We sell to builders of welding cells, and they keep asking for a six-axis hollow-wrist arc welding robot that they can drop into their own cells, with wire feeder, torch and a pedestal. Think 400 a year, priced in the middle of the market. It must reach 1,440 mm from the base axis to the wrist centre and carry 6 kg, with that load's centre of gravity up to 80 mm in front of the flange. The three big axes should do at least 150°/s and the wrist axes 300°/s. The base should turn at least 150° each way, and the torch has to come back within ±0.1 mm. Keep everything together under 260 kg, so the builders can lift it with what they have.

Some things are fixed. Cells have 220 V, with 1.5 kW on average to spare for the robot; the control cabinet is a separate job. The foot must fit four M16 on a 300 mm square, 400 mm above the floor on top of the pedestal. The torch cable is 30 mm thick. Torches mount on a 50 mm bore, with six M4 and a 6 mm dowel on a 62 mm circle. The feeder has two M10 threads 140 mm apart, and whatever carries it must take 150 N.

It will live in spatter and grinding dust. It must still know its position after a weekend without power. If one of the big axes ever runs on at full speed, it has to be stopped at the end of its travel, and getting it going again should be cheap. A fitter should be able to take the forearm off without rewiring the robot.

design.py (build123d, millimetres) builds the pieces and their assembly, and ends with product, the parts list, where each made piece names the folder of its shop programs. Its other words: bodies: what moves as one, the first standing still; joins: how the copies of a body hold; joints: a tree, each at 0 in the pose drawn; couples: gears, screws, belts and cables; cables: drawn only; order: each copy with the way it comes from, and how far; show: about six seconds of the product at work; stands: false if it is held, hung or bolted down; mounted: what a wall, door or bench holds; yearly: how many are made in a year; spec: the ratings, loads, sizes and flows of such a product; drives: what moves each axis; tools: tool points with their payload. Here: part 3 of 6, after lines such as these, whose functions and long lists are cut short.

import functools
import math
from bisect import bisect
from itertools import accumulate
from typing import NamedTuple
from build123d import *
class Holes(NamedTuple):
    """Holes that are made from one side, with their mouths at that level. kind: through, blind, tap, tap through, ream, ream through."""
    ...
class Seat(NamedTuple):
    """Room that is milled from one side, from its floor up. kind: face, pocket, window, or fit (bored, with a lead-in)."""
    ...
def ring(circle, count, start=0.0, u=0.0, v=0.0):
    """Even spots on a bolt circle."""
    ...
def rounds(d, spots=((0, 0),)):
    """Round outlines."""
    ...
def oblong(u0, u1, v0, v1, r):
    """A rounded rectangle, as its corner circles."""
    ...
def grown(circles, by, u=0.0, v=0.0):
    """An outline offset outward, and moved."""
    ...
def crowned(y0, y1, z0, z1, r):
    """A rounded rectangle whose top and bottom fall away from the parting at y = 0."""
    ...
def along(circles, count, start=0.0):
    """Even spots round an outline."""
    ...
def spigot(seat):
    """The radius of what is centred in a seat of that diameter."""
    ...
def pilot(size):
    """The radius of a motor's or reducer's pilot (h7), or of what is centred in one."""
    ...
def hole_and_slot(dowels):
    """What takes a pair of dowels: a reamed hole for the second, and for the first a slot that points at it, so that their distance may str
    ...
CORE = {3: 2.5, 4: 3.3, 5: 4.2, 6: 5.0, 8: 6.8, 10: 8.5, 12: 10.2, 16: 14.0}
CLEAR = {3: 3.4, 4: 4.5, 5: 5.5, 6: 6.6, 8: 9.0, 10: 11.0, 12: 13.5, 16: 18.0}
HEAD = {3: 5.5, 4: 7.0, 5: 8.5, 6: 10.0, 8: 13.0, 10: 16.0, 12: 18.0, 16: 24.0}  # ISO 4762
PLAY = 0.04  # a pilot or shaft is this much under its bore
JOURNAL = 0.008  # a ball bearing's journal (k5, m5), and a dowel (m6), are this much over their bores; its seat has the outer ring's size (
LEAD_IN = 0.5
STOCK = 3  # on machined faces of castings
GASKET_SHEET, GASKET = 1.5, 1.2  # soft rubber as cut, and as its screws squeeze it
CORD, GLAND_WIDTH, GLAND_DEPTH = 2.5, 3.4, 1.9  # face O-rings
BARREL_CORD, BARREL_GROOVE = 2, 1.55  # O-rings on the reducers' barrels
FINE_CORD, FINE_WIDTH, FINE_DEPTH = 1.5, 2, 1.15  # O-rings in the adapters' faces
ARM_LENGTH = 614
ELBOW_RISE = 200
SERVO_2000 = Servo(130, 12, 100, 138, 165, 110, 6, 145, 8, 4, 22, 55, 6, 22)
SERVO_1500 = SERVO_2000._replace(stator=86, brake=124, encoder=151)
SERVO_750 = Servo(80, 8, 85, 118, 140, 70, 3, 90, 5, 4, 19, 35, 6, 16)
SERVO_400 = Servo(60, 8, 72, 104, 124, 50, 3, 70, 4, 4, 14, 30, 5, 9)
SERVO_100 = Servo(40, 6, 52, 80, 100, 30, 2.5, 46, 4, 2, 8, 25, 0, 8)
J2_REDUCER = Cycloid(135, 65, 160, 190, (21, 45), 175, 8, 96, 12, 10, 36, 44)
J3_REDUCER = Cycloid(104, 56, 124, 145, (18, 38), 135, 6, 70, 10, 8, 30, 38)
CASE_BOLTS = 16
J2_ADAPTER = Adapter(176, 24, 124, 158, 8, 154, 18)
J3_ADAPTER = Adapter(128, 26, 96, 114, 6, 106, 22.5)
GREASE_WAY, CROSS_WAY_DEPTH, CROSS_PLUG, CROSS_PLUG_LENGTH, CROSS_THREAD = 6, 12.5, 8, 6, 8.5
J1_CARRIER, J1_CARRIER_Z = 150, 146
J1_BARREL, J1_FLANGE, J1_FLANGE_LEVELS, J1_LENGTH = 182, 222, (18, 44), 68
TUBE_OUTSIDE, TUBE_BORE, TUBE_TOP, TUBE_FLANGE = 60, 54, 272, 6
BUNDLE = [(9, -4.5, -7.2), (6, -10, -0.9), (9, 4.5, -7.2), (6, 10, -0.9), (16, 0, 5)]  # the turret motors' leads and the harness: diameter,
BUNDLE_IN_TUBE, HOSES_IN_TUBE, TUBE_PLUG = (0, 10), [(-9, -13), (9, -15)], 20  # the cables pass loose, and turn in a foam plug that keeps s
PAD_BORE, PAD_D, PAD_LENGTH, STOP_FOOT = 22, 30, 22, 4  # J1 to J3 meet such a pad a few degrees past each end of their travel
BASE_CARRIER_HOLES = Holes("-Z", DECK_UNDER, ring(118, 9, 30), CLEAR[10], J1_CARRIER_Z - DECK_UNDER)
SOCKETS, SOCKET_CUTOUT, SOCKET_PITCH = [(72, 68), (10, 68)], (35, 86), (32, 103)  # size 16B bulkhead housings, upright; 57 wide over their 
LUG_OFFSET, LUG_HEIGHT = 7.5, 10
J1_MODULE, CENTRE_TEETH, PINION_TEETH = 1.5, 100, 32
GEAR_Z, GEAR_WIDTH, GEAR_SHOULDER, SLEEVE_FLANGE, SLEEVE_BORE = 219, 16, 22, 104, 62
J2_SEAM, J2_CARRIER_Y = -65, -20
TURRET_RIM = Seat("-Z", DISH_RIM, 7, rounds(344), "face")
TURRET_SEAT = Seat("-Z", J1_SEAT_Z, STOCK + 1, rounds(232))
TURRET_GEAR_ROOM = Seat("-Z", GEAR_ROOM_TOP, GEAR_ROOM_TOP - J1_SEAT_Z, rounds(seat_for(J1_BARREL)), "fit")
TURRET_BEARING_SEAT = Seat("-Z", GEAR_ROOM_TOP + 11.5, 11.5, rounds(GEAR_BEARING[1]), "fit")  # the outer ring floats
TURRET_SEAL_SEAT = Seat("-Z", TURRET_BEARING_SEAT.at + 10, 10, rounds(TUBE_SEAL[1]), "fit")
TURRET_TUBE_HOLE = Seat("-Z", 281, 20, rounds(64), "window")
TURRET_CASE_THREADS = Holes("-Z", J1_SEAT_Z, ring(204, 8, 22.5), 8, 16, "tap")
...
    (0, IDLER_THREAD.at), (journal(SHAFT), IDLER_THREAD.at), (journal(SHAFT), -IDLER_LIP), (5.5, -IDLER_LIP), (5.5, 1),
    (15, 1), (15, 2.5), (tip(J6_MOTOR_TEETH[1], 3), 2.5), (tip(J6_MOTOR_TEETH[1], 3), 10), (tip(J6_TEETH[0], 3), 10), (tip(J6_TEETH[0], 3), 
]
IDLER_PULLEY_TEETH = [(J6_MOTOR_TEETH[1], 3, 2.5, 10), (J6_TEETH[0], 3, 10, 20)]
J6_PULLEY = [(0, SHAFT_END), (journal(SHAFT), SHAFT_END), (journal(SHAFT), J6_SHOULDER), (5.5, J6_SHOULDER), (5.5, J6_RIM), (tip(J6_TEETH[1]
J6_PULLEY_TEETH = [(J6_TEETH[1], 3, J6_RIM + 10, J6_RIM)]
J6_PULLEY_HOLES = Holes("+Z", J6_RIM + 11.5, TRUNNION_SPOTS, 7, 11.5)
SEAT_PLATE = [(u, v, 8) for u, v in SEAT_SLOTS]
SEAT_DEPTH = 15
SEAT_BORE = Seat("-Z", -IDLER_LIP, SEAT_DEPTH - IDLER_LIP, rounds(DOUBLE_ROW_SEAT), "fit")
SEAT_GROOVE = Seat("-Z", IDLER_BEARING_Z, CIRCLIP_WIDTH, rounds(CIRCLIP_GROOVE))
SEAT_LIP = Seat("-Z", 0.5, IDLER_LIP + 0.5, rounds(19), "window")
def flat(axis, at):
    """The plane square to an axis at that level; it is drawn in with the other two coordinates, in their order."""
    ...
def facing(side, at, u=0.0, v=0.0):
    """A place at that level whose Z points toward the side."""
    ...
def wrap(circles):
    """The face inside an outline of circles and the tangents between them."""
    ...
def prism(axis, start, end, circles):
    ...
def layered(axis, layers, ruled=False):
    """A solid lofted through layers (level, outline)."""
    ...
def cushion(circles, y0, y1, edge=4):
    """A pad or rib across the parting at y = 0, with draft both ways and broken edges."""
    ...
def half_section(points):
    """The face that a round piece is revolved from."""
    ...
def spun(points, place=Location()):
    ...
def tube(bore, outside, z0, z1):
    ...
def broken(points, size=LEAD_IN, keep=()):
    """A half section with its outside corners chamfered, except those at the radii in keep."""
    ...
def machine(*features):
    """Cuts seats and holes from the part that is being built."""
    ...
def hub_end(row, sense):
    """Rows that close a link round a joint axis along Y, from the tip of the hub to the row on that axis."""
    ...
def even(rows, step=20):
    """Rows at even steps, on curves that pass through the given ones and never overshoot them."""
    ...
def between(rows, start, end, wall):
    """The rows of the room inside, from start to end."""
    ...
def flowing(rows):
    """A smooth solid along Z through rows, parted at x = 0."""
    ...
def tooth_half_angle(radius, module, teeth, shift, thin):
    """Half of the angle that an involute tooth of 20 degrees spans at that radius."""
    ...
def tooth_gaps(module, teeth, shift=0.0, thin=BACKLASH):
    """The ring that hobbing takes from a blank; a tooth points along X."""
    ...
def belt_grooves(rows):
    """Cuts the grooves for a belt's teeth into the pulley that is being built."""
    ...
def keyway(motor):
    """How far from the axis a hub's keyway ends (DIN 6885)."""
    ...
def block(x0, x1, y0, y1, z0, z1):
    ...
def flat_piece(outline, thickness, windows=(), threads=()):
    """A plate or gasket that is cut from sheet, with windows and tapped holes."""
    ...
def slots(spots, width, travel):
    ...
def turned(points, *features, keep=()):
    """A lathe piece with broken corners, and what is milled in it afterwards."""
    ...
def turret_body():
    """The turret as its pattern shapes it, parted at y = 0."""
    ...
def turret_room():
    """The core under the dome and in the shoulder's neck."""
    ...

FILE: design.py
def make_turret():
    with BuildPart() as turret:
        add(turret_body())
        add(turret_room(), mode=Mode.SUBTRACT)
        machine(TURRET_RIM, TURRET_SEAT, TURRET_GEAR_ROOM, TURRET_BEARING_SEAT, TURRET_SEAL_SEAT, TURRET_TUBE_HOLE, TURRET_CASE_THREADS, TURRET_J1_MARK)
        machine(TURRET_MOTOR_FACE, *TURRET_MOTOR_SEAT, TURRET_PINION_ROOM, TURRET_MOTOR_THREADS, TURRET_PLUG_FACES, TURRET_PLUG_THREADS, TURRET_CLAMP_THREAD)
        machine(TURRET_SEAM_FACE, TURRET_CUP, TURRET_CARRIER_SEAT, TURRET_INPUT_HOLE, TURRET_CARRIER_HOLES, TURRET_STOP_FACE, TURRET_STOP_SOCKET, TURRET_J2_MARK)
        machine(TURRET_ADAPTER_FACE, *TURRET_ADAPTER_SEAT, TURRET_ADAPTER_THREADS, TURRET_BUNDLE_FACE, TURRET_BUNDLE_THREAD)
    return turret.part


def make_centre_gear():
    with BuildPart() as gear:
        add(turned(CENTRE_GEAR, CENTRE_GEAR_SINKS, CENTRE_GEAR_HOLES, keep=[CENTRE_TIP]))
        extrude(tooth_gaps(J1_MODULE, CENTRE_TEETH), GEAR_WIDTH, dir=(0, 0, 1), mode=Mode.SUBTRACT)
    return gear.part


def make_j1_pinion():
    with BuildPart() as pinion:
        add(turned(J1_PINION, PINION_THREAD, keep=[PINION_TIP]))
        extrude(tooth_gaps(J1_MODULE, PINION_TEETH), PINION_WIDTH, dir=(0, 0, 1), mode=Mode.SUBTRACT)
        add(block(0, keyway(SERVO_1500), -SERVO_1500.key / 2, SERVO_1500.key / 2, -1, 50), mode=Mode.SUBTRACT)
    return pinion.part


def motor_adapter(adapter, reducer, motor):
    with BuildPart() as piece:
        add(turned(adapter_section(adapter, reducer, motor), adapter_pockets(reducer), *adapter_holes(adapter, motor), adapter_inlet(adapter)))
        r, thread = CORE[CROSS_PLUG] / 2, -CROSS_THREAD
        add(spun([(0, -adapter.outside / 2), (r, -adapter.outside / 2), (r, thread), (CROSS_PLUG / 2, thread), (CROSS_PLUG / 2, 1), (0, 1)], cross_way(adapter)), mode=Mode.SUBTRACT)
        revolve(half_section(tube(motor_ring(motor), motor_ring(motor) + 2 * FINE_WIDTH, adapter.thickness - FINE_DEPTH, adapter.thickness)), Axis.Z, mode=Mode.SUBTRACT)
    return piece.part


def make_j2_adapter():
    return motor_adapter(J2_ADAPTER, J2_REDUCER, SERVO_2000)


def make_j3_adapter():
    return motor_adapter(J3_ADAPTER, J3_REDUCER, SERVO_750)


# Lower arm


@functools.cache
def arm_skin():
    return flowing(even(hub_end(ARM_ROWS[0], -1) + ARM_ROWS + hub_end(ARM_ROWS[-1], 1)))


def stop_lugs(axis_z, angle, radius, back, across):
    """A rib through a hub, which stands out of both flanks; its ends' faces point at the joint's axis."""
    slope, reach, tip_width = math.tan(math.radians(angle)), radius * math.cos(math.radians(angle)), math.copysign(12, back)
    rows = [(0, 0, back), (0.75 * reach, 0.75 * reach * slope, 0.98 * back), (reach, reach * slope, reach * slope + tip_width)]
    layers = [(x, oblong(across[0] + 0.02 * x, across[1] - 0.02 * x, *sorted((axis_z + face, axis_z + rear)), 2)) for x, face, rear in rows]
    return layered("X", [(-x, outline) for x, outline in layers[:0:-1]] + layers, ruled=True)


@functools.cache
def arm_body():
    """The lower arm as its pattern shapes it, parted at x = 0; the hubs' inner faces carry drafted stock."""
    with BuildPart() as body:
        add(arm_skin())
        for seam, z0, z1 in ((J2_SEAM, -120, 135), (J3_SEAM, 500, 720)):
            with BuildSketch(Plane.XY.offset(z0)):
                Polygon((-120, seam + 2), (0, seam + 5), (120, seam + 2), (120, 0), (-120, 0), align=None)
            extrude(amount=z1 - z0, mode=Mode.SUBTRACT)
        add([stop_lugs(0, *J2_LUGS), stop_lugs(ARM_LENGTH, *J3_LUGS)])
        add([spun([(0, -30), (15, -30), (11, STOCK), (0, STOCK)], facing("-X", HOSE_CLAMP_X, *spot)) for spot in HOSE_CLAMPS])
        rear, low, high = CLAMP_PAD
        add(layered("X", [(at, oblong(HARNESS_CLAMP_Y - 28, HARNESS_CLAMP_Y + STOCK + rise, low - rise, high + rise, 3)) for at, rise in ((rear, 0), (0, 1.5))], ruled=True))
        x, z = EXIT_CLIP
        add(layered("X", [(at, grown(oblong(-STOCK, 19, -EXIT_PAD / 2, EXIT_PAD / 2, 4), rise, EXIT_CLIP_Y, z)) for at, rise in ((x - EXIT_PAD / 2, 0), (0, 1.5))], ruled=True))
    return body.part


def arm_room():
    """The core of the beam, whose prints leave the harness's two windows."""
    with BuildPart() as room:
        add(flowing(between(ARM_ROWS, *ARM_HOLLOW, ARM_WALL)))
        add([prism("Y", -200, 0, [(0, 0, 101)]), prism("Y", -200, 0, [(*J3_AXIS, 79)]), block(-99, 99, J2_SEAM - 10, 0, 0, 140), block(-99, 99, J3_SEAM - 10, 0, 500, 600)], mode=Mode.SUBTRACT)
        add([prism("Y", -190, -147, [(x, z, 8), (x, z + 30, 8)]) for x, z in ARM_CAP_THREADS[1].spots], mode=Mode.SUBTRACT)
        add([prism("X", -90, HOSE_CLAMP_X + 19, [(*spot, 9)]) for spot in HOSE_CLAMPS], mode=Mode.SUBTRACT)
        add([prism("Y", -145, -70, HARNESS_IN), prism("Y", -215, -150, HARNESS_OUT)])
    return room.part


def make_lower_arm():
    with BuildPart() as arm:
        add(arm_body())
        add(arm_room(), mode=Mode.SUBTRACT)
        machine(ARM_J2_FACE, ARM_J2_SEAT, ARM_J2_ROOM)
        machine(ARM_J3_FACE, ARM_J3_SEAT, ARM_J3_ROOM)
        machine(ARM_CLAMP_FACE, ARM_CLAMP_THREAD, ARM_EARTH_THREAD, *ARM_MARKS)
        machine(ARM_J2_SINKS, ARM_J2_HOLES, ARM_J3_SINKS, ARM_J3_HOLES, *ARM_CAP_FACES, *ARM_CAP_THREADS, ARM_EXIT_FACE, ARM_EXIT_THREAD)
        machine(ARM_J2_PLUG_FACES, ARM_J2_PLUG_THREADS, ARM_J3_PLUG_FACES, ARM_J3_PLUG_THREADS, ARM_HOSE_FACES, ARM_HOSE_THREADS)
    return arm.part


def hub_dome():
    return layered("Y", [(y, grown(CAP, -inset)) for y, inset in CAP_LAYERS])


def hub_cover_wells():
    """The wells and holes of the cover's screws, with their draft."""
    well = [(0, 0), (CLEAR[4] / 2, 0), (CLEAR[4] / 2, 4), (4.2, 4), (5.4, 70), (0, 70)]
    return [spun(well, facing("-Y", holes.at, *spot)) for holes in ARM_CAP_THREADS for spot in holes.spots]


def make_hub_cover():
    dome = hub_dome()
    with BuildPart() as cover:
        add(dome)
        add(layered("Y", [(y, grown(CAP, -inset)) for y, inset in CAP_ROOM]), mode=Mode.SUBTRACT)
        add(Pos(0, -0.6, 0) * arm_skin(), mode=Mode.SUBTRACT)
        add(block(-90, 90, CAP_RIM, 0, 440, 710), mode=Mode.SUBTRACT)
        add([spun([(0, 0), (6.5, 0), (7.7, 70), (0, 70)], facing("-Y", holes.at, *spot)) & Pos(0, 1, 0) * dome for holes in ARM_CAP_THREADS for spot in holes.spots])
        fillet([edge for boss in cover.faces().filter_by(GeomType.CONE) for edge in boss.edges() if edge.bounding_box().max.Y < ARM_CAP_THREADS[1].at - 1], BOSS_FILLET)
        add(hub_cover_wells(), mode=Mode.SUBTRACT)
        add(layered("Y", [(y, grown(CAP_NOTCH, by)) for y, by in ((-210, 0), (-160, 1))], ruled=True), mode=Mode.SUBTRACT)
    return cover.part


# Elbow


@functools.cache
def elbow_body():
    """The elbow as its pattern shapes it, parted at y = 0."""
    with BuildPart() as body:
        add(layered("X", [(x, crowned(*rest)) for x, *rest in even(ELBOW_ROWS, 16)]))
        add(spun(NOSE, facing("+X", 0, *J4_AXIS)))
        add(cushion(WEB, -58, 38, 6))
        for y0, y1 in ((-60, -7), (40, 7)):
            add(layered("Y", [(y0, grown(WEB_RECESS, 1)), (y1 + math.copysign(4, y0), grown(WEB_RECESS, -1.5)), (y1, grown(WEB_RECESS, -5))], ruled=True), mode=Mode.SUBTRACT)
        add(cushion(FEEDER_SEAT, -54, 18))
        add(spun(J3_BARREL, facing("+Y", 0)))
        add(layered("Y", [(ELBOW_STOP_FACE.at - STOCK + y, grown(J3_ABUTMENT, by)) for y, by in ((0, -2), (2, 0), (21, 0.6))], ruled=True))
        add(cushion(VALVE_PAD, -68, 46, 6))
        add(layered("Y", [(y, grown(RATING_PAD, by)) for y, by in ((RATING_PAD_Y, 0), (RATING_PAD_Y + 6, 3))], ruled=True))
    return body.part


def elbow_room():
    """The core of the box, with the J4 motor's bulkhead and the reducer's wall left standing."""
    axis = facing("+X", 0, *J4_AXIS)
    with BuildPart() as room:
        add(layered("X", [(x, crowned(y0, y1, z0, z1, r - ELBOW_WALL)) for x, y0, y1, z0, z1, r in between(ELBOW_ROWS, *ELBOW_HOLLOW, ELBOW_WALL)]))
        add(block(J4_MOTOR_X - STOCK, J4_MOTOR_X + 12, 62, 170, 100, 300), mode=Mode.SUBTRACT)
        add([prism("X", J4_MOTOR_X - 6, J4_MOTOR_X + 15, circles) for circles in (ELBOW_MOTOR_WINDOW, ELBOW_TAIL_NOTCH)])
        add([spun(tube(0, 144, J4_WALL_X - STOCK, 230), axis), prism("Y", -100, -71, [(*spot, 8) for spot in ELBOW_SIDE_THREADS.spots])], mode=Mode.SUBTRACT)
        add(prism("X", 22, ELBOW_HOLLOW[0] + 1, grown(ELBOW_SECTION, -13 - STOCK)))
        add(spun([(0, 140), (39, 140), (39, 185), (62, 185), (62, 225), (76, 225), (76, 280), (0, 283)], axis))
    return room.part

def elbow_relief():
    return prism("Y", J3_PLATE_Y + STOCK, 9, ELBOW_RELIEF) - prism("Y", J3_PLATE_Y, ELBOW_STOP_SOCKET.at + 5, [(*J3_STOP, 22)])


def make_elbow():
    with BuildPart() as elbow:
        add(elbow_body())
        add([elbow_room(), elbow_relief()], mode=Mode.SUBTRACT)
        machine(ELBOW_SEAM_FACE, ELBOW_CUP, ELBOW_CARRIER_SEAT, ELBOW_INPUT_HOLE, ELBOW_CARRIER_HOLES, ELBOW_STOP_FACE, ELBOW_STOP_SOCKET)
        machine(ELBOW_J3_MARK, ELBOW_SIDE_FACES, ELBOW_SIDE_THREADS, ELBOW_MOTOR_ROOM, *ELBOW_ADAPTER_SEAT, ELBOW_ADAPTER_THREADS)
        machine(ELBOW_NOSE_FACE, ELBOW_SHROUD, ELBOW_REDUCER_ROOM, ELBOW_J4_SEAT, ELBOW_PULLEY_HOLE, ELBOW_SCREW_FACE, ELBOW_J4_HOLES, ELBOW_J4_MARK)
        machine(ELBOW_REAR_FACE, ELBOW_WINDOW, ELBOW_MOTOR_FACE, ELBOW_MOTOR_THREADS, ELBOW_PLATE_THREADS, ELBOW_DOWELS)
        machine(ELBOW_FEEDER_FACE, ELBOW_FEEDER_THREADS, ELBOW_TOP_FACE)
    return elbow.part


REAR_BOSS_TOP = PULLEY_BEARING_X + PULLEY_BEARING[2] - REAR_PLATE_X + PLATE_THICKNESS
REAR_BEARING_SEAT = Seat("+Z", PLATE_THICKNESS - 1, REAR_BOSS_TOP - PLATE_THICKNESS + 1, rounds(PULLEY_BEARING[1], [J4_AXIS]), "fit")
REAR_LINER_HOLE = Seat("+Z", -0.5, PLATE_THICKNESS - 0.5, rounds(LINER_OUTSIDE + 1, [J4_AXIS]), "window")
REAR_WINDOWS = Seat("+Z", -0.5, PLATE_THICKNESS + 0.5, [*rounds(HARNESS_SOCKET_D + 0.4, [HARNESS_SOCKET]), *rounds(SIGNAL_SOCKET_D + 0.4, [SIGNAL_SOCKET]), grown(ENTRY_WINDOW, 0, *ENTRY_AT)], "window")
REAR_HOLES = Holes("+Z", PLATE_THICKNESS, ELBOW_PLATE_THREADS.spots, CLEAR[4], PLATE_THICKNESS)
REAR_DOWEL_HOLE, REAR_DOWEL_SLOT = hole_and_slot(Holes("+Z", PLATE_THICKNESS, ELBOW_DOWELS.spots, ELBOW_DOWELS.d, PLATE_THICKNESS, "ream through"))  # the slot lies under the cable bracket
ENTRY_THREADS = Holes("+Z", PLATE_THICKNESS, [(ENTRY_AT[0] + u, ENTRY_AT[1] + v) for u, v in ENTRY_SPOTS], 4, PLATE_THICKNESS, "tap through")
REAR_BELT_WINDOW = REAR_WINDOWS._replace(outlines=[BELT_WINDOW])
BELT_COVER_THREADS = ENTRY_THREADS._replace(spots=BELT_COVER_SPOTS)
GUIDE_CAP_THREADS, GUARD_THREADS = (ENTRY_THREADS._replace(spots=[(y, ELBOW_RISE + z) for y, z in spots]) for spots in (GUIDE_CAP_EARS, GUARD_FEET))
PLUG_BRACKET_THREADS = ENTRY_THREADS._replace(spots=[(PLUG_BRACKET_Y + y, sum(PLUG_NECK) / 2) for y in PLUG_FOOT_HOLES])
REAR_THREADS = [ENTRY_THREADS, BELT_COVER_THREADS, GUIDE_CAP_THREADS, GUARD_THREADS, PLUG_BRACKET_THREADS]
BELT_COVER_WINDOWS, BELT_GASKET_WINDOWS = ([*rounds(CLEAR[4], BELT_COVER_SPOTS), window] for window in (*rounds(TAIL_GROMMET_D, [TAIL_GROMMET]), BELT_WINDOW))
CABLE_BRACKET_WINDOWS = rounds(CLEAR[4], RIM_SPOTS[:2])
PLUG_LEG_WINDOWS = [*rounds(COUPLING_THREAD + 0.4, COUPLING_SPOTS), *rounds(LEAD_GROMMET_D, [LEAD_GROMMET])]
REAR_GASKET_WINDOWS = [*ELBOW_WINDOW.outlines, *rounds(CLEAR[4], ELBOW_PLATE_THREADS.spots + ELBOW_DOWELS.spots)]
J4_PLATE_WINDOWS = [*rounds(SERVO_400.pilot + 0.2), *slots(J4_SLOTS, CLEAR[5], SLOT_TRAVEL)]
J4_PLATE_THREADS = Holes("+Z", PLATE_THICKNESS, ring(SERVO_400.bolt_circle, 4, 45), 4, PLATE_THICKNESS, "tap through")
WRIST_PLATE_WINDOWS = [*rounds(SERVO_100.pilot + 0.2), *slots(WRIST_SLOTS, CLEAR[4], SLOT_TRAVEL)]
WRIST_PLATE_THREADS = Holes("+Z", PLATE_THICKNESS, ring(SERVO_100.bolt_circle, 4, 45), 4, PLATE_THICKNESS, "tap through")
COVER_GASKET_WINDOWS = [grown(FOREARM, -RIM), *rounds(CLEAR[4], COVER_SPOTS)]
TRAY_WINDOWS = [*slots([(x - FEEDER_BACK, y) for x, y in FEEDER_BOLTS], CLEAR[10], FEEDER_SLOT), *rounds(CLEAR[6], ELBOW_FEEDER_THREADS.spots)]


def make_rear_plate():
    with BuildPart() as plate:
        extrude(wrap(REAR_PLATE), PLATE_THICKNESS, dir=(0, 0, 1))
        extrude(wrap([(*J4_AXIS, BEARING_BOSS / 2)]), REAR_BOSS_TOP, dir=(0, 0, 1))
        machine(REAR_BEARING_SEAT, REAR_LINER_HOLE, REAR_WINDOWS, REAR_BELT_WINDOW, REAR_HOLES, REAR_DOWEL_HOLE, REAR_DOWEL_SLOT, *REAR_THREADS)
    return plate.part


def make_rear_gasket():
    return flat_piece(ELBOW_SECTION, GASKET_SHEET, REAR_GASKET_WINDOWS)


def make_belt_cover():
    return flat_piece(BELT_COVER, BELT_COVER_THICKNESS, BELT_COVER_WINDOWS)


def make_belt_gasket():
    return flat_piece(BELT_COVER, GASKET_SHEET, BELT_GASKET_WINDOWS)


def make_cable_bracket():
    return flat_piece(CABLE_BRACKET, PLATE_THICKNESS, CABLE_BRACKET_WINDOWS, [BRACKET_THREADS])


def make_plug_bracket():
    t, (low, high) = PLUG_SHEET, PLUG_NECK
    fold = REAR_OUTSIDE - 2 * t
    with BuildPart() as bracket:
        add(flat_piece([(fold, low + 1, 1), (fold, high - 1, 1), *PLUG_LEG], t, PLUG_LEG_WINDOWS))
        split(bisect_by=Plane.YZ.offset(fold), keep=Keep.BOTTOM)
        revolve(bracket.faces().sort_by(Axis.X)[-1], Axis((fold, 0, -t), (0, 1, 0)), 90)
        add(block(fold + t, REAR_OUTSIDE, low, high, -PLUG_FOOT, -t))
        machine(Holes("+X", REAR_OUTSIDE, [((low + high) / 2, -z) for z in PLUG_FOOT_HOLES], CLEAR[4], t))
    return bracket.part


def ears(spots, r):
    """Adds feet, each with a hole for an M4 screw, to the round part that is being built."""
    add([prism("Z", 0, EAR_THICKNESS, [(u, v, r), (0.6 * u, 0.6 * v, r + 1)]) for u, v in spots])
    machine(Holes("+Z", EAR_THICKNESS, spots, CLEAR[4], EAR_THICKNESS))


def make_lead_guard():
    """A half shell round the J4 pulley, centred on the rear plate's boss."""
    bore = BEARING_BOSS + 0.6
    with BuildPart() as guard:
        extrude(wrap([(0, 0, bore / 2 + GUARD_WALL)]), GUARD_LENGTH, dir=(0, 0, 1))
        split(bisect_by=Plane.YZ.offset(GUARD_EDGE), keep=Keep.BOTTOM)
        ears(GUARD_FEET, 4.5)
        extrude(wrap([(0, 0, bore / 2)]), GUARD_LENGTH, dir=(0, 0, 1), mode=Mode.SUBTRACT)
        chamfer(guard.faces().sort_by(Axis.Z)[-1].edges(), LEAD_IN)
    return guard.part


def make_guide_cap():
    """Holds the torch guide's rear end, and lets the wrist's leads out through a slot that is open toward the plate."""
    (room, seat, top), r, middle = GUIDE_CAP_LEVELS, GUIDE_CAP_ROOM / 2, sum(GRIP_LEVELS) / 2
    slot = oblong(-GUIDE_CAP_SLOT / 2, GUIDE_CAP_SLOT / 2, -5, room - 0.5, 2)
    with BuildPart() as cap:
        revolve(half_section([(0, 0), (r + GUIDE_CAP_WALL, 0), (r + GUIDE_CAP_WALL, room + 2), (GUIDE_SEAT / 2 + GUIDE_CAP_WALL, top), (0, top)]), Axis.Z)
        add(prism("Z", 0, room + GUIDE_CAP_WALL, oblong(0, GRIP_LEVELS[1], -GUIDE_CAP_SLOT / 2 - GUIDE_CAP_WALL, GUIDE_CAP_SLOT / 2 + GUIDE_CAP_WALL, 2)))
        ears([(y, -z) for y, z in GUIDE_CAP_EARS], 5.5)
        machine(Seat("-Z", room, room, rounds(GUIDE_CAP_ROOM)), Seat("-Z", seat, seat - room, rounds(GUIDE_SOCKET), "fit"), Seat("+Z", seat - 1, top - seat + 1, rounds(GUIDE_BORE), "fit"))
        add(prism("X", r - 5, GRIP_LEVELS[1], slot), mode=Mode.SUBTRACT)
        add(prism("X", middle - GRIP_TONGUE_WIDTH / 2, middle + GRIP_TONGUE_WIDTH / 2, grown(slot, GRIP_TONGUE)), mode=Mode.SUBTRACT)
    return cap.part


def make_torch_guide():
    return turned(TORCH_GUIDE)


def make_j4_motor_plate():
    return flat_piece(J4_PLATE, PLATE_THICKNESS, J4_PLATE_WINDOWS, [J4_PLATE_THREADS])


def pulley(points, rows, *features):
    with BuildPart() as piece:
        add(turned(points, *features, keep=[tip(teeth, pitch) for teeth, pitch, *_ in rows]))
        belt_grooves(rows)
    return piece.part


def make_j4_pulley():
    return pulley(J4_PULLEY, J4_PULLEY_TEETH, *J4_PULLEY_THREADS)


def make_j4_motor_pulley():
    with BuildPart() as piece:
        add(pulley(J4_MOTOR_PULLEY, J4_MOTOR_PULLEY_TEETH, J4_MOTOR_PULLEY_THREAD))
        add(block(0, keyway(SERVO_400), -SERVO_400.key / 2, SERVO_400.key / 2, -10, 12), mode=Mode.SUBTRACT)
    return piece.part


def make_liner():
    return turned(LINER)


def make_feeder_tray():
    (x0, x1), (y0, y1), t = TRAY_X, TRAY_Y, TRAY_THICKNESS
    bend = t + TRAY_RADIUS
    with BuildPart() as tray:
        with BuildSketch(Plane.YZ.offset(x0)):
            with Locations(((y0 + y1) / 2, t - TRAY_FLANGE)):
                RectangleRounded(y1 - y0, 2 * TRAY_FLANGE, bend)
                RectangleRounded(y1 - y0 - 2 * t, 2 * TRAY_FLANGE - 2 * t, TRAY_RADIUS, mode=Mode.SUBTRACT)
            split(bisect_by=Plane.XZ.offset(TRAY_FLANGE - t), keep=Keep.BOTTOM)
        extrude(amount=TRAY_FLANGE_END - x0)
        add(block(TRAY_FLANGE_END, x1, y0 + bend, y1 - bend, 0, t))
        add([prism("Z", -1, t + 1, circles) for circles in TRAY_WINDOWS], mode=Mode.SUBTRACT)
        machine(TRAY_CLIP_THREADS)
    return tray.part


# Forearm


@functools.cache
def forearm_body():
    """The forearm as its pattern shapes it, parted at y = 0."""
    with BuildPart() as body:
        add([layered("Y", [(sense * y, grown(FOREARM, by)) for y, by in ((0, 4), (40, 2.8), (PRONG_FACE + STOCK, -0.2))]) for sense in (1, -1)])
        add(spun(NECK, facing("+X", 0)))
    return body.part


def forearm_room():
    """The core: the fork, the torch cable's channel, and above it the lead way and the motor room."""
    with BuildPart() as room:
        add(prism("Z", -90, 140, FORK))
        add(prism("X", FOREARM_GUIDE_LIP.at - 2, -170, [(0, -62, 27), (0, -3, 27)]))
        add([prism("X", ROOT - 35, end, [(0, 0, d / 2 - STOCK)]) for end, d in ((FOREARM_CABLE_BORE.at - STOCK, LINER_BORE), (FOREARM_GUIDE_LIP.at, GUIDE_BORE))])
        add(prism("Y", -15, 15, oblong(ROOT + 16, ROOT + 40, 0, 56, 6)))
        add(prism("Y", -LEAD_WAY_HALF, LEAD_WAY_HALF, oblong(ROOT + 30, ROOT + 66, *LEAD_WAY, 6)))
        add(prism("Y", -50, 50, MOTOR_ROOM))
    return room.part


def make_forearm():
    with BuildPart() as forearm:
        add(forearm_body())
        add(forearm_room(), mode=Mode.SUBTRACT)
        machine(FOREARM_ROOT_FACE, FOREARM_PILOT, FOREARM_LINER_SEAT, FOREARM_CABLE_BORE, FOREARM_GUIDE_SEAT, FOREARM_GUIDE_LIP, FOREARM_ROOT_THREADS, FOREARM_J4_MARK)
        machine(*LEFT_PRONG.values(), *RIGHT_PRONG.values(), FOREARM_IDLER_ROOM, FOREARM_IDLER_THREADS, FOREARM_J5_PIN_HOLE)
    return forearm.part


def cover_body(sense):
    """A side cover as cast, rising from its joint face toward +Y or -Y."""
    with BuildPart() as body:
        add(layered("Y", [(sense * y, grown(FOREARM, -inset)) for y, inset in COVER_LAYERS]))
        add(layered("Y", [(-sense * 2, grown(FOREARM, 0.1)), (0, FOREARM)], ruled=True))
        add(layered("Y", [(sense * y, grown(FOREARM, -inset)) for y, inset in COVER_ROOM], ruled=True), mode=Mode.SUBTRACT)
    return body.part


def cover_work(sense):
    """A side cover's joint face, the scallops for its screws' heads, and its holes."""
    outer, inner = ("+Y", "-Y")[::sense]
    beyond = along(grown(FOREARM, 3), 600)
    scallops = [[(*spot, 4), (*min(beyond, key=lambda p: math.dist(p, spot)), 4)] for spot in COVER_SPOTS]
    return Seat(inner, 0, 3, [grown(FOREARM, 2)], "face"), Seat(outer, sense * COVER_SCREW_SEAT, 13, scallops), Holes(outer, sense * COVER_SCREW_SEAT, COVER_SPOTS, CLEAR[4], COVER_SCREW_SEAT)


def make_left_cover():
    with BuildPart() as cover:
        add(cover_body(1))
        machine(*cover_work(1))
    return cover.part


def make_right_cover():
    with BuildPart() as cover:
        add(cover_body(-1))
        machine(*cover_work(-1))
    return cover.part


def make_cover_gasket():
    return flat_piece(FOREARM, GASKET_SHEET, COVER_GASKET_WINDOWS)


def make_wrist_motor_plate():
    return flat_piece(WRIST_PLATE, PLATE_THICKNESS, WRIST_PLATE_WINDOWS, [WRIST_PLATE_THREADS])


def make_small_pulley():
    return pulley(SMALL_PULLEY, SMALL_PULLEY_TEETH, *SMALL_PULLEY_THREADS)


def make_j5_pulley():
    return pulley(J5_PULLEY, J5_PULLEY_TEETH, *J5_PULLEY_THREADS)


def make_idler_pulley():
    return pulley(IDLER_PULLEY, IDLER_PULLEY_TEETH, IDLER_THREAD)


def make_j6_pulley():
    return pulley(J6_PULLEY, J6_PULLEY_TEETH, J6_PULLEY_HOLES, SHAFT_KEYWAY, SHAFT_THREAD)


def make_idler_seat():
    with BuildPart() as seat:
        extrude(wrap(SEAT_PLATE), PLATE_THICKNESS, dir=(0, 0, -1))
        extrude(wrap([(0, 0, SEAT_BOSS / 2)]), SEAT_DEPTH, dir=(0, 0, -1))
        add([prism("Z", -PLATE_THICKNESS, 0, circles) for circles in slots(SEAT_SLOTS, CLEAR[4], SLOT_TRAVEL)], mode=Mode.SUBTRACT)
        machine(SEAT_BORE, SEAT_GROOVE, SEAT_LIP)
    return seat.part


def make_bearing_holder():
    return turned(HOLDER, HOLDER_HOLES)


# Wrist


def wrist_profile():
    """The wrist housing seen from the side: a round cheek that runs into the gear case."""
    half = CASE[1][1] + CASE[1][2]
    with BuildSketch(Plane.XZ) as profile:
        Circle(CHEEK_R)
        with Locations((CASE_REAR / 2, 0)):
            Rectangle(CASE_REAR, 2 * CHEEK_R)
        with Locations(((CASE_REAR + CASE_FRONT) / 2, 0)):
            Rectangle(CASE_FRONT - CASE_REAR, 2 * half)
        fillet([v for v in profile.vertices() if abs(v.X - CASE_REAR) < 0.01 and abs(abs(v.Y) - CHEEK_R) < 0.01], CHEEK_FILLET)
    return profile.sketch


def make_wrist_housing():
    with BuildPart() as wrist:
        extrude(wrist_profile(), CHEEK_Y, both=True)
        add(prism("X", -CHEEK_R - 1, CASE_FRONT + 1, CASE), mode=Mode.INTERSECT)
        add(block(-CHEEK_R - 1, CASE_REAR, *CABLE_SLOT, -70, 70), mode=Mode.SUBTRACT)
        machine(WRIST_GEAR_ROOM, WRIST_TUBE_SEAT, WRIST_SLEEVE_SEAT, WRIST_COUNTER_ROOM, WRIST_CAP_THREADS, WRIST_DOWELS)
        machine(WRIST_J5_SEAT, WRIST_J5_HOLES, WRIST_J5_DOWEL, WRIST_J5_PIN_HOLE)
        machine(WRIST_TRUNNION_SEAT, WRIST_MITRE_ROOM, WRIST_TRUNNION_THREADS, WRIST_ACCESS_HOLES)
        machine(WRIST_LOCK_SINKS, WRIST_LOCK_THREADS, *WRIST_PLUG_THREADS, *WRIST_GREASE_HOLES)
    return wrist.part


def make_wrist_cap():
    with BuildPart() as cap:
        extrude(flat("X", CAP_BACK) * wrap(CASE), CAP_FRONT - CAP_BACK, dir=(1, 0, 0))
        chamfer(cap.faces().sort_by(Axis.X)[-1].edges(), CAP_CHAMFER)
        machine(CAP_BEARING_SEAT, CAP_BORE, CAP_DOWEL_HOLE, CAP_DOWEL_SLOT, CAP_SEAL_SEAT, CAP_SINKS, CAP_HOLES, CAP_MARK)
    return cap.part


def make_trunnion():
    return turned(TRUNNION, TRUNNION_SINKS, TRUNNION_HOLES)


def make_countershaft():
    with BuildPart() as shaft:
        add(turned(COUNTERSHAFT, SHAFT_KEYWAY, SHAFT_THREAD, keep=[COUNTER_TIP]))
        extrude(Plane.XY.offset(GEAR_FLOOR) * tooth_gaps(J6_MODULE, COUNTER_TEETH, J6_SHIFT, J6_THIN), J6_GEAR_X[1] + 1 - GEAR_FLOOR, dir=(0, 0, 1), mode=Mode.SUBTRACT)
    return shaft.part


def make_counter_sleeve():
    return turned(COUNTER_SLEEVE, *SLEEVE_SEATS, SLEEVE_LAND, SLEEVE_FLAT)

def make_wrist_tube():
    return turned(WRIST_TUBE)


def make_bearing_spacer():
    return turned(SPACER)


def make_j6_spindle():
    with BuildPart() as spindle:
        add(turned(SPINDLE, SPINDLE_THREADS, keep=[RING_TIP, COLLAR_R]))
        extrude(Plane.XY.offset(J6_GEAR_X[0]) * tooth_gaps(J6_MODULE, RING_TEETH, -J6_SHIFT, J6_THIN), J6_GEAR_X[1] - J6_GEAR_X[0], dir=(0, 0, 1), mode=Mode.SUBTRACT)
    return spindle.part


def make_tool_flange():
    return turned(FLANGE, FLANGE_SINKS, FLANGE_HOLES, FLANGE_THREADS, FLANGE_DOWEL, FLANGE_MARK)


def make_insulator():
    return turned(INSULATOR, INSULATOR_HOLES, INSULATOR_DOWEL, SENSOR_DOWEL)


# Standard parts


def revolved(points):
    with BuildPart() as piece:
        revolve(half_section(points), Axis.Z)
    return piece.part


def hex_socket(across, top, depth):
    with BuildSketch(Plane.XY.offset(top)) as socket:
        RegularPolygon(across / 2, 6, major_radius=False)
    extrude(socket.sketch, -depth, mode=Mode.SUBTRACT)


@functools.cache
def make_screw(standard, d, length):
    """ISO4762 cap, ISO7380 button and ISO4026 set screws."""
    r, point = d / 2, min(0.12 * d, 0.6)
    shank = [(0, -length), (r - point, -length), (r, point - length), (r, 0)]
    head, key = {
        "ISO4762": ([(HEAD[d] / 2, 0), (HEAD[d] / 2, 0.9 * d), (HEAD[d] / 2 - 0.1 * d, d), (0, d)], 0.8 * d),
        "ISO7380": ([(0.875 * d, 0), (0.875 * d, 0.1 * d), (0.72 * d, 0.36 * d), (0.42 * d, 0.55 * d), (0, 0.55 * d)], 0.62 * d),
        "ISO4026": ([(0, 0)], 0.5 * d),
    }[standard]
    with BuildPart() as screw:
        revolve(half_section(shank + head), Axis.Z)
        hex_socket(key, head[-1][1], 0.39 * d)
    return screw.part


def make_key():
    with BuildPart() as key:
        extrude(flat("X", KEY_FLOOR) * wrap(KEY_OUTLINE), KEY, dir=(1, 0, 0))
    return key.part


@functools.cache
def make_washer(bore, outside, thickness):
    return revolved(tube(bore, outside, 0, thickness))


def make_dowel(d, length):
    return revolved(broken(tube(0, d + JOURNAL, 0, length), 0.4))


def make_o_ring(bore, cord):
    with BuildPart() as seal:
        Torus((bore + cord) / 2, cord / 2)
    return seal.part


def make_lip_seal(bore, outside, width):
    r, big, wall = bore / 2, outside / 2, min(1.5, 0.12 * (outside - bore))
    heel = 2 * wall / 3
    return revolved([(r + heel, 0), (big, 0), (big, width), (big - wall, width), (big - wall, wall), (r + 2 * wall, wall), (r + heel + wall, 0.75 * width), (r + heel, 0.75 * width), (r, 0.55 * width), (r + heel, 0.25 * width)])


def make_v_ring():
    """Stretched on to the liner; its lip runs on the outside of the rear plate."""
    r, lip = LINER_OUTSIDE / 2 - 0.7, -0.7
    return revolved([(r, 3.5), (r + 4.5, lip), (r + 5.7, lip), (r + 2.5, 3.5), (r + 5.7, 3.5), (r + 4.2, 9), (r, 9)])


def race(size):
    """The radius at which a bearing's two rings are drawn apart; its balls are a ridge that runs in the inner ring's groove, and its cage and seals are left out."""
    return size[0] / 2 + min(0.16 * (size[1] - size[0]), 2.5)


@functools.cache
def make_inner_ring(size):
    r, middle = race(size), size[2] / 2
    return revolved(broken([(size[0] / 2, 0), (r, 0), (r, middle - 1.5), (r - 0.6, middle), (r, middle + 1.5), (r, size[2]), (size[0] / 2, size[2])], 0.3, keep=[r]))


@functools.cache
def make_outer_ring(size):
    bore, outside, width = size
    r, shield = race(size) + 0.05, outside / 2 - 0.14 * (outside - bore)
    balls = [(r, width / 2 + 1.5), (r - 0.6, width / 2), (r, width / 2 - 1.5)]
    return revolved(broken([(r, 0.3), (shield, 0.3), (shield, 0), (outside / 2, 0), (outside / 2, width), (shield, width), (shield, width - 0.3), (r, width - 0.3), *balls], 0.3, keep=[r, r - 0.6]))


def make_circlip():
    with BuildPart() as clip:
        with BuildSketch():
            Circle(CIRCLIP_GROOVE / 2)
            with Locations((0.4, 0)):
                Circle(9.3, mode=Mode.SUBTRACT)
            with Locations(*ring(18.4, 1, 25), *ring(18.4, 1, -25)):
                Circle(2)
                Circle(1, mode=Mode.SUBTRACT)
            Polygon((0, 0), (13, -3), (13, 3), align=None, mode=Mode.SUBTRACT)
        extrude(amount=1)
    return clip.part


def make_earth_lug():
    """A crimped ring terminal whose barrel stands square to its ring."""
    with BuildPart() as lug:
        add([prism("Z", 0, 1, [(0, 0, 4), (LUG_OFFSET, 0, 2.7)]), prism("Z", 0, LUG_HEIGHT, [(LUG_OFFSET, 0, 2.7)])])
        add(prism("Z", -1, 2, [(0, 0, 2.15)]), mode=Mode.SUBTRACT)
    return lug.part


def make_gland(d):
    """A cable gland; its thread points to -Z."""
    across, height = {12: (15, 22), 16: (19, 25)}[d]
    with BuildPart() as gland:
        revolve(half_section([(d / 2 - 2.5, -8), (d / 2, -8), (d / 2, 0), (0.475 * d, 0), (0.475 * d, 5.5), (0.55 * across, 5.5), (0.55 * across, height - 5), (0.475 * d, height), (d / 2 - 2.5, height)]), Axis.Z)
        with BuildSketch():
            RegularPolygon(across / 2, 6, major_radius=False)
            Circle(d / 2 - 2.5, mode=Mode.SUBTRACT)
        extrude(amount=3.5)
    return gland.part


def make_bulkhead_socket(d, bore):
    """A round panel socket with its keyed plug in place; its thread points to -Z."""
    return revolved(broken([(bore / 2, -14), (d / 2, -14), (d / 2, 0), (d / 2 + 4, 0), (d / 2 + 4, 4), (d / 2, 4), (d / 2, 9), (d / 2 + 2.5, 9), (d / 2 + 2.5, 22), (bore / 2 + 3, 30), (bore / 2, 30)], keep=[d / 2]))


def make_angled_socket(d, bore):
    """A round panel socket with its keyed, angled plug in place; its thread points to -Z, and the cable leaves along X."""
    r, nose = d / 2, bore / 2 + 2.5
    with BuildPart() as socket:
        revolve(half_section(broken([(0, -14), (r, -14), (r, 0), (r + 4, 0), (r + 4, 3), (r + 2.5, 3), (r + 2.5, 12), (r - 2, 12), (r - 2, PLUG_NOSE_HEIGHT + nose + 1), (0, PLUG_NOSE_HEIGHT + nose + 1)], keep=[r])), Axis.Z)
        add(spun(broken(tube(0, 2 * nose, 0, PLUG_NOSE)), facing("+X", 0, 0, PLUG_NOSE_HEIGHT)))
    return socket.part


@functools.cache
def make_lead_coupling():
    """A small panel socket with its keyed plug screwed on; its thread points to -Z."""
    r = COUPLING_THREAD / 2
    return revolved(broken([(3, -14), (r, -14), (r, 0), (7.5, 0), (7.5, 3), (r, 3), (r, 5), (7.5, 5), (7.5, 16), (6.5, 16), (5, 30), (3, 30)], keep=[r]))


@functools.cache
def make_locknut(d, wall=3):
    with BuildPart() as nut:
        with BuildSketch():
            RegularPolygon(d / 2 + wall, 6, major_radius=False)
            Circle(d / 2, mode=Mode.SUBTRACT)
        extrude(amount=5)
    return nut.part


def make_multipole_socket():
    wide, long = SOCKET_CUTOUT[0] / 2, SOCKET_CUTOUT[1] / 2
    with BuildPart() as socket:
        add([prism("X", -28.5, 28.5, [(sense * 22, 12, 4), (sense * 42, 38, 3.5)]) for sense in (1, -1)])  # the two levers, shut
        add(block(-25.5, 25.5, -50, 50, 0, 35), mode=Mode.SUBTRACT)
        add([prism("X", -26, 26, [(sense * 22, 12, 2.5)]) for sense in (1, -1)])
        with BuildSketch():
            RectangleRounded(SOCKET_PITCH[0] + 11, SOCKET_PITCH[1] + 10, 4)
            with GridLocations(*SOCKET_PITCH, 2, 2):
                Circle(CLEAR[4] / 2, mode=Mode.SUBTRACT)
        extrude(amount=4)
        with BuildSketch(Plane.XY.offset(4)):
            RectangleRounded(2 * wide + 7, 2 * long + 7, 5)
        extrude(amount=24)
        add(prism("Z", -16, 0, oblong(0.5 - wide, wide - 0.5, 1 - long, long - 1, 2)))
        add(block(-wide, wide, -long, long, 15, 29), mode=Mode.SUBTRACT)
        with Locations((0, 0, 15)), GridLocations(7, 10, 4, 7):
            Cylinder(1.25, 9, align=(Align.CENTER, Align.CENTER, Align.MIN))
        add(block(-3, 3, long - 3, long, 15, 27))  # the key
    return socket.part


def make_entry_frame():
    """A frame that opens round leads with their plugs on, and grips them in slit grommets; its parts are one piece."""
    leads = [[(y - ENTRY_AT[0], z - ENTRY_AT[1], d / 2 - 0.2)] for y, z, d in ENTRY_LEADS]
    return flat_piece(ENTRY_FRAME, ENTRY_THICKNESS, [*leads, *rounds(CLEAR[4], ENTRY_SPOTS)])


def make_stop_pad():
    return revolved(broken(tube(PAD_BORE - 0.4, PAD_D, 0, PAD_LENGTH), 1.5, keep=[PAD_BORE / 2 - 0.2]))


def ribbed(bore, count):
    """The stem of a rubber plug, as points of its half section going up to z = 0; its ribs lie down as it is pushed in."""
    return [p for z in range(-3 * count, 0, 3) for p in ((bore / 2 - 0.1, z), (bore / 2 + 0.5, z + 2), (bore / 2 - 0.1, z + 2))] + [(bore / 2 - 0.1, 0)]


def make_grommet(bore, outside, rim):
    """Guards cables from the edge of a steel bore."""
    r = bore / 2 - 1.1
    return revolved([(r, -6), *ribbed(bore, 2), (outside / 2, 0), (outside / 2, rim), (r + 1, rim), (r, rim - 1)])


def make_tail_grommet():
    """Grips the J4 motor's two tails; its slit is left out."""
    with BuildPart() as grommet:
        revolve(half_section([(0, -6), *ribbed(TAIL_GROMMET_D, 2), (TAIL_GROMMET_D / 2 + 2, 0), (TAIL_GROMMET_D / 2 + 2, 2), (0, 2)]), Axis.Z)
        add([prism("Z", -7, 3, [(y, -z, d / 2 - 0.2)]) for y, z, d in TAILS], mode=Mode.SUBTRACT)
    return grommet.part


def make_lead_seal():
    """Shuts the wrist motors' room round their leads; it is sold a third larger and slit, and drawn as it sits."""
    return flat_piece(oblong(-LEAD_WAY_HALF - 0.5, LEAD_WAY_HALF + 0.5, LEAD_WAY[0] - 0.5, LEAD_WAY[1] + 0.5, 1), 6, rounds(4.5, [(y, LEAD_Z) for y in LEAD_LANES]))


def make_tube_plug():
    """It is sold a third larger and slit, and drawn as it sits."""
    u, v = BUNDLE_IN_TUBE
    holes = [[(u + z, v + x, d / 2 - 0.2)] for d, x, z in BUNDLE] + [[(*spot, d / 2 - 0.2)] for spot, d in zip(HOSES_IN_TUBE, (WELD_CABLE_D, GAS_HOSE_D))]
    return flat_piece([(0, 0, TUBE_BORE / 2 + 0.5)], TUBE_PLUG, holes)


def make_lead_grip():
    """Grips the wrist's four leads, and slides by its tongue into the guide cap's slot; its slits are left out."""
    half, height, thickness = GUIDE_CAP_SLOT / 2 + GRIP_SQUEEZE, GUIDE_CAP_LEVELS[0] - 0.5 + GRIP_SQUEEZE, GRIP_LEVELS[1] - GRIP_LEVELS[0]
    tongue = GRIP_TONGUE - GRIP_SQUEEZE
    with BuildPart() as grip:
        add(prism("Z", 0, thickness, oblong(-height, 0, -half, half, 2)))
        add(prism("Z", (thickness - GRIP_TONGUE_WIDTH) / 2, (thickness + GRIP_TONGUE_WIDTH) / 2, oblong(-height - tongue, 0, -half - tongue, half + tongue, 2 + GRIP_TONGUE)))
        add([prism("Z", 0, thickness, [(-GRIP_BACK, z, GRIP_HOLE / 2)]) for z in GRIP_LANES], mode=Mode.SUBTRACT)
    return grip.part


def make_hose_clamp():
    """A twin clamp, DIN 3015-3, with one bolt between its two bores; its halves and cover plate are one piece."""
    with BuildPart() as clamp:
        add(prism("Y", -TWIN_LENGTH / 2, TWIN_LENGTH / 2, oblong(-26, 26, 0, TWIN_HEIGHT, 3)))
        add([prism("Y", -TWIN_LENGTH, TWIN_LENGTH, [(side * TWIN_PITCH / 2, TWIN_HEIGHT / 2, d / 2)]) for side, d in ((-1, WELD_CABLE_D), (1, GAS_HOSE_D))], mode=Mode.SUBTRACT)
        add(prism("Z", -1, 27, [(0, 0, CLEAR[6] / 2)]), mode=Mode.SUBTRACT)
    return clamp.part


def clip_centre(d):
    """Where a P-clip holds its cable: how far beside the screw, and how high over the face."""
    return d / 2 + 9, d / 2 + 3


@functools.cache
def make_p_clip(d):
    beside, high = clip_centre(d)
    with BuildPart() as clip:
        add([prism("Y", -7.5, 7.5, [(beside, high, high)]), block(-7.5, beside, -7.5, 7.5, 0, 3)])
        add([prism("Y", -8, 8, [(beside, high, d / 2)]), prism("Z", -1, 4, [(0, 0, CLEAR[6] / 2)])], mode=Mode.SUBTRACT)
    return clip.part


def make_belt(pitch, teeth, span, width):
    """A toothed belt from a pulley on the origin to one along X."""
    inside = [(0, 0, tip(teeth[0], pitch)), (span, 0, tip(teeth[1], pitch))]
    with BuildPart() as belt:
        with BuildSketch():
            add(wrap(grown(inside, TOOTH_FORM[pitch].back)))
            add(wrap(inside), mode=Mode.SUBTRACT)
        extrude(amount=width, dir=(0, 0, 1))
    return belt.part


def belt_name(pitch, teeth, span, width):
    small, large = (z * pitch / math.tau for z in teeth)
    length = 2 * span + math.pi * (small + large) + (large - small) ** 2 / span
    return f"toothed belt {pitch * round(length / pitch)}-{BELT_KIND[pitch]}-{width}"


def make_mitre_gear():
    """A stock mitre gear about its cone's apex, with a keyway."""
    pitch = MITRE_MODULE * MITRE_TEETH / 2
    cone, points = pitch * math.sqrt(2), []
    for k in range(MITRE_TEETH):
        for sense, heights in ((-1, (-1.25, -0.4, 0.3, 1.05)), (1, (1.05, 0.3, -0.4, -1.25))):
            for height in heights:
                turn = math.tau * (k + 0.25) / MITRE_TEETH + sense * math.sqrt(2) * tooth_half_angle(cone + height, MITRE_MODULE, MITRE_TEETH * math.sqrt(2), 0, MITRE_THIN)
                points.append(Vector(math.cos(turn), math.sin(turn)) * math.tan(math.pi / 4 + math.atan(height / cone)) + Vector(0, 0, 1))
    with BuildPart() as gear:
        revolve(half_section([(SHAFT / 2, MITRE_FRONT), (6.4, MITRE_FRONT), (7.4, 6.5), (10.7, 9.3), (8.5, 11.5), (SHAFT / 2, 11.5)]), Axis.Z)
        add(Solid.make_loft([Wire.make_polygon([p * z for p in points]) for z in (6, 12)], True), mode=Mode.INTERSECT)
        revolve(half_section(tube(SHAFT, 16, 10.5, MITRE_BACK)), Axis.Z)
        add(block(0, KEY_FLOOR + KEY + 0.2, -KEY / 2, KEY / 2, 0, MITRE_BACK), mode=Mode.SUBTRACT)
    return gear.part


# Servo motors: the shaft points along Z, the sockets along X


def servo_outline(motor, less=0.0):
    """The motor's body, its corners relieved for the flange screws."""
    with BuildSketch() as outline:
        Rectangle(motor.frame - less, motor.frame - less)
        corner = motor.bolt_circle - HEAD[motor.bolt] - 1.2 - less
        Rectangle(corner, corner, rotation=45, mode=Mode.INTERSECT)
    return outline.sketch


def plug_places(motor):
    """Where the power plug sits on the brake, and the signal plug on the encoder."""
    return [Pos(motor.frame / 2, 0, -(motor.stator + motor.brake) / 2), Pos(0.43 * motor.frame, 0, -(motor.brake + motor.encoder) / 2)]


def rotor_section(motor, gap=0.0):
    shaft, drum = spigot(motor.shaft) + gap, 0.27 * motor.frame + 10 * gap
    front, back = -1.6 * motor.flange + 10 * gap, 0.1 * motor.frame - motor.stator - 10 * gap
    return [(0, -motor.brake - 6 - gap), (shaft, -motor.brake - 6 - gap), (shaft, back), (drum, back), (drum, front), (shaft, front), (shaft, motor.shaft_length), (0, motor.shaft_length)]


@functools.cache
def make_servo_stator(motor):
    with BuildPart() as stator:
        with BuildSketch():
            RectangleRounded(motor.frame, motor.frame, 0.07 * motor.frame)
            with PolarLocations(motor.bolt_circle / 2, motor.bolts, 45):
                Circle(CLEAR[motor.bolt] / 2, mode=Mode.SUBTRACT)
        extrude(amount=-motor.flange)
        extrude(servo_outline(motor), -motor.stator)
        revolve(half_section(tube(0, 2 * pilot(motor.pilot), 0, motor.pilot_height)), Axis.Z)
        revolve(half_section(rotor_section(motor, 0.04)), Axis.Z, mode=Mode.SUBTRACT)
    return stator.part


@functools.cache
def make_servo_rotor(motor):
    with BuildPart() as rotor:
        revolve(half_section(broken(rotor_section(motor))), Axis.Z)
        if motor.key:
            add(block(0, keyway(motor) - 0.3, (PLAY - motor.key) / 2, (motor.key - PLAY) / 2, 9, motor.shaft_length - 2))
        else:
            add(block(FLAT, SHAFT, -SHAFT, SHAFT, 6, motor.shaft_length), mode=Mode.SUBTRACT)
    return rotor.part


@functools.cache
def make_servo_brake(motor):
    with BuildPart() as brake:
        extrude(Pos(0, 0, -motor.stator) * servo_outline(motor), motor.stator - motor.brake)
        chamfer(brake.faces().filter_by(Axis.Z).edges(), 0.015 * motor.frame)
        revolve(half_section(rotor_section(motor, 0.04)), Axis.Z, mode=Mode.SUBTRACT)
    return brake.part


@functools.cache
def make_servo_encoder(motor):
    with BuildPart() as encoder:
        extrude(Pos(0, 0, -motor.brake) * servo_outline(motor, 0.14 * motor.frame), motor.brake - motor.encoder)
        chamfer(encoder.faces().sort_by(Axis.Z)[0].edges(), 0.03 * motor.frame)
        revolve(half_section(rotor_section(motor, 0.04)), Axis.Z, mode=Mode.SUBTRACT)
    return encoder.part


@functools.cache
def make_servo_plug(motor):
    """A keyed, angled plug on its socket; the lead leaves along Y."""
    d = motor.plug
    with BuildPart() as plug:
        add(prism("X", 0, 0.7 * d, [(0, 0, 0.42 * d)]))
        add(spun(broken([(0, -0.55 * d), (d / 2, -0.55 * d), (d / 2, 1.1 * d), (0.36 * d, 1.4 * d), (0, 1.4 * d)]), facing("+Y", 0, 0.7 * d)))
    return plug.part


# Reducers: Z runs from the carrier's face toward the link that the case turns

J1_CARRIER_THREADS = Holes("-Z", 0, BASE_CARRIER_HOLES.spots, 10, 18, "tap")
J1_SLEEVE_TOP = GEAR_Z + 3 - J1_CARRIER_Z
J1_SLEEVE_THREADS = Holes("+Z", J1_SLEEVE_TOP, CENTRE_GEAR_HOLES.spots, 5, 7, "tap through")
J1_FACE_RING, J1_BARREL_RING_Z = 80, 50  # the face ring lies inside the carrier's screws, whose holes open into the base
J4_LENGTH = ROOT_X - J4_FACE_X
J4_FIXED_THREADS = Holes("-Z", 0, ring(98, 12, 15), 6, 13, "tap")
J5_OUTPUT_THREADS = Holes("-Z", 0, J5_OUTPUT_SPOTS[1:], 4, 8, "tap through")


def grooved_barrel(barrel, z):
    """The O-ring groove in a case's pilot, as points of its half section going up."""
    r = pilot(barrel)
    return [(r, z - 1.4), (r - BARREL_GROOVE, z - 1.4), (r - BARREL_GROOVE, z + 1.4), (r, z + 1.4)]


def grooved_face(bore):
    """The O-ring groove in a carrier's face, as points of its half section going out."""
    return [(bore / 2, 0), (bore / 2, GLAND_DEPTH), (bore / 2 + GLAND_WIDTH, GLAND_DEPTH), (bore / 2 + GLAND_WIDTH, 0)]


def case_section(carrier, barrel, flange, levels, start, length, groove):
    inner, pins, r = pilot(carrier) + 0.05, carrier / 2 - 4, pilot(barrel)
    outside = [(r, start), (r, levels[0]), (flange / 2, levels[0]), (flange / 2, levels[1]), (r, levels[1]), *grooved_barrel(barrel, groove), (r, length - LEAD_IN), (r - LEAD_IN, length)]
    return [(inner, start), *outside, (inner, length), (inner, levels[1]), (pins, levels[1]), (pins, levels[0]), (inner, levels[0])]


def end_plate(carrier, length, rise, bore):
    """The dished plate that closes a case round its input, with four grease holes."""
    r, under = pilot(carrier) + 0.05, length + rise
    revolve(half_section([(r, length), (r + 2.5, length), (r + 2.5, under + 1.5), (bore / 2, under + 1.5), (bore / 2, under), (r, under)]), Axis.Z)
    machine(Holes("+Z", under + 1.5, ring((carrier + bore) / 2, 4), 12, 1.2))


def carrier_outside(carrier, levels, length):
    r, waist = pilot(carrier), carrier / 2 - 4.05
    return [(r - LEAD_IN, 0), (r, LEAD_IN), (r, levels[0] - 0.05), (waist, levels[0] - 0.05), (waist, levels[1] + 0.05), (r, levels[1] + 0.05), (r, length)]


def make_j1_case():
    with BuildPart() as case:
        revolve(half_section(case_section(J1_CARRIER, J1_BARREL, J1_FLANGE, J1_FLANGE_LEVELS, 10, J1_LENGTH, J1_BARREL_RING_Z)), Axis.Z)
        end_plate(J1_CARRIER, J1_LENGTH, 0.5, SLEEVE_FLANGE + 1)
        machine(Holes("+Z", J1_FLANGE_LEVELS[1], TURRET_CASE_THREADS.spots, CLEAR[8], 26))
    return case.part


def make_j1_carrier():
    with BuildPart() as carrier:
        revolve(half_section([(33, 3), (39, 3), (39, 0), *grooved_face(J1_FACE_RING), *carrier_outside(J1_CARRIER, J1_FLANGE_LEVELS, J1_LENGTH), (38.03, J1_LENGTH), (38.03, 39.9), (33, 39.9)]), Axis.Z)
        machine(J1_CARRIER_THREADS)
        for turn in (90, 210, 330):  # the grease's way between the discs
            add([Rot(0, 0, turn) * hole for hole in (prism("X", 30, J1_CARRIER / 2, [(0, 31, GREASE_WAY / 2)]), prism("Z", 26, J1_LENGTH, [(60, 0, GREASE_WAY)]))], mode=Mode.SUBTRACT)
    return carrier.part


def make_j1_input():
    r = (SLEEVE_FLANGE - PLAY) / 2
    with BuildPart() as sleeve:
        revolve(half_section([(SLEEVE_BORE / 2, 40), (38, 40), (38, J1_SLEEVE_TOP - 7), (r, J1_SLEEVE_TOP - 7), (r, J1_SLEEVE_TOP), (SLEEVE_BORE / 2, J1_SLEEVE_TOP)]), Axis.Z)
        machine(J1_SLEEVE_THREADS._replace(depth=6.6))
    return sleeve.part


def case_threads(reducer):
    return Holes("+Z", reducer.levels[1], ring(reducer.case_circle, CASE_BOLTS, 11.25), reducer.case_bolt, reducer.levels[1] - reducer.levels[0], "tap through")


def carrier_threads(reducer):
    return Holes("-Z", 0, ring(reducer.carrier_circle, reducer.carrier_bolts), reducer.carrier_bolt, 1.8 * reducer.carrier_bolt, "tap")


def face_ring(reducer):
    return reducer.carrier_circle + reducer.carrier_bolt + 8
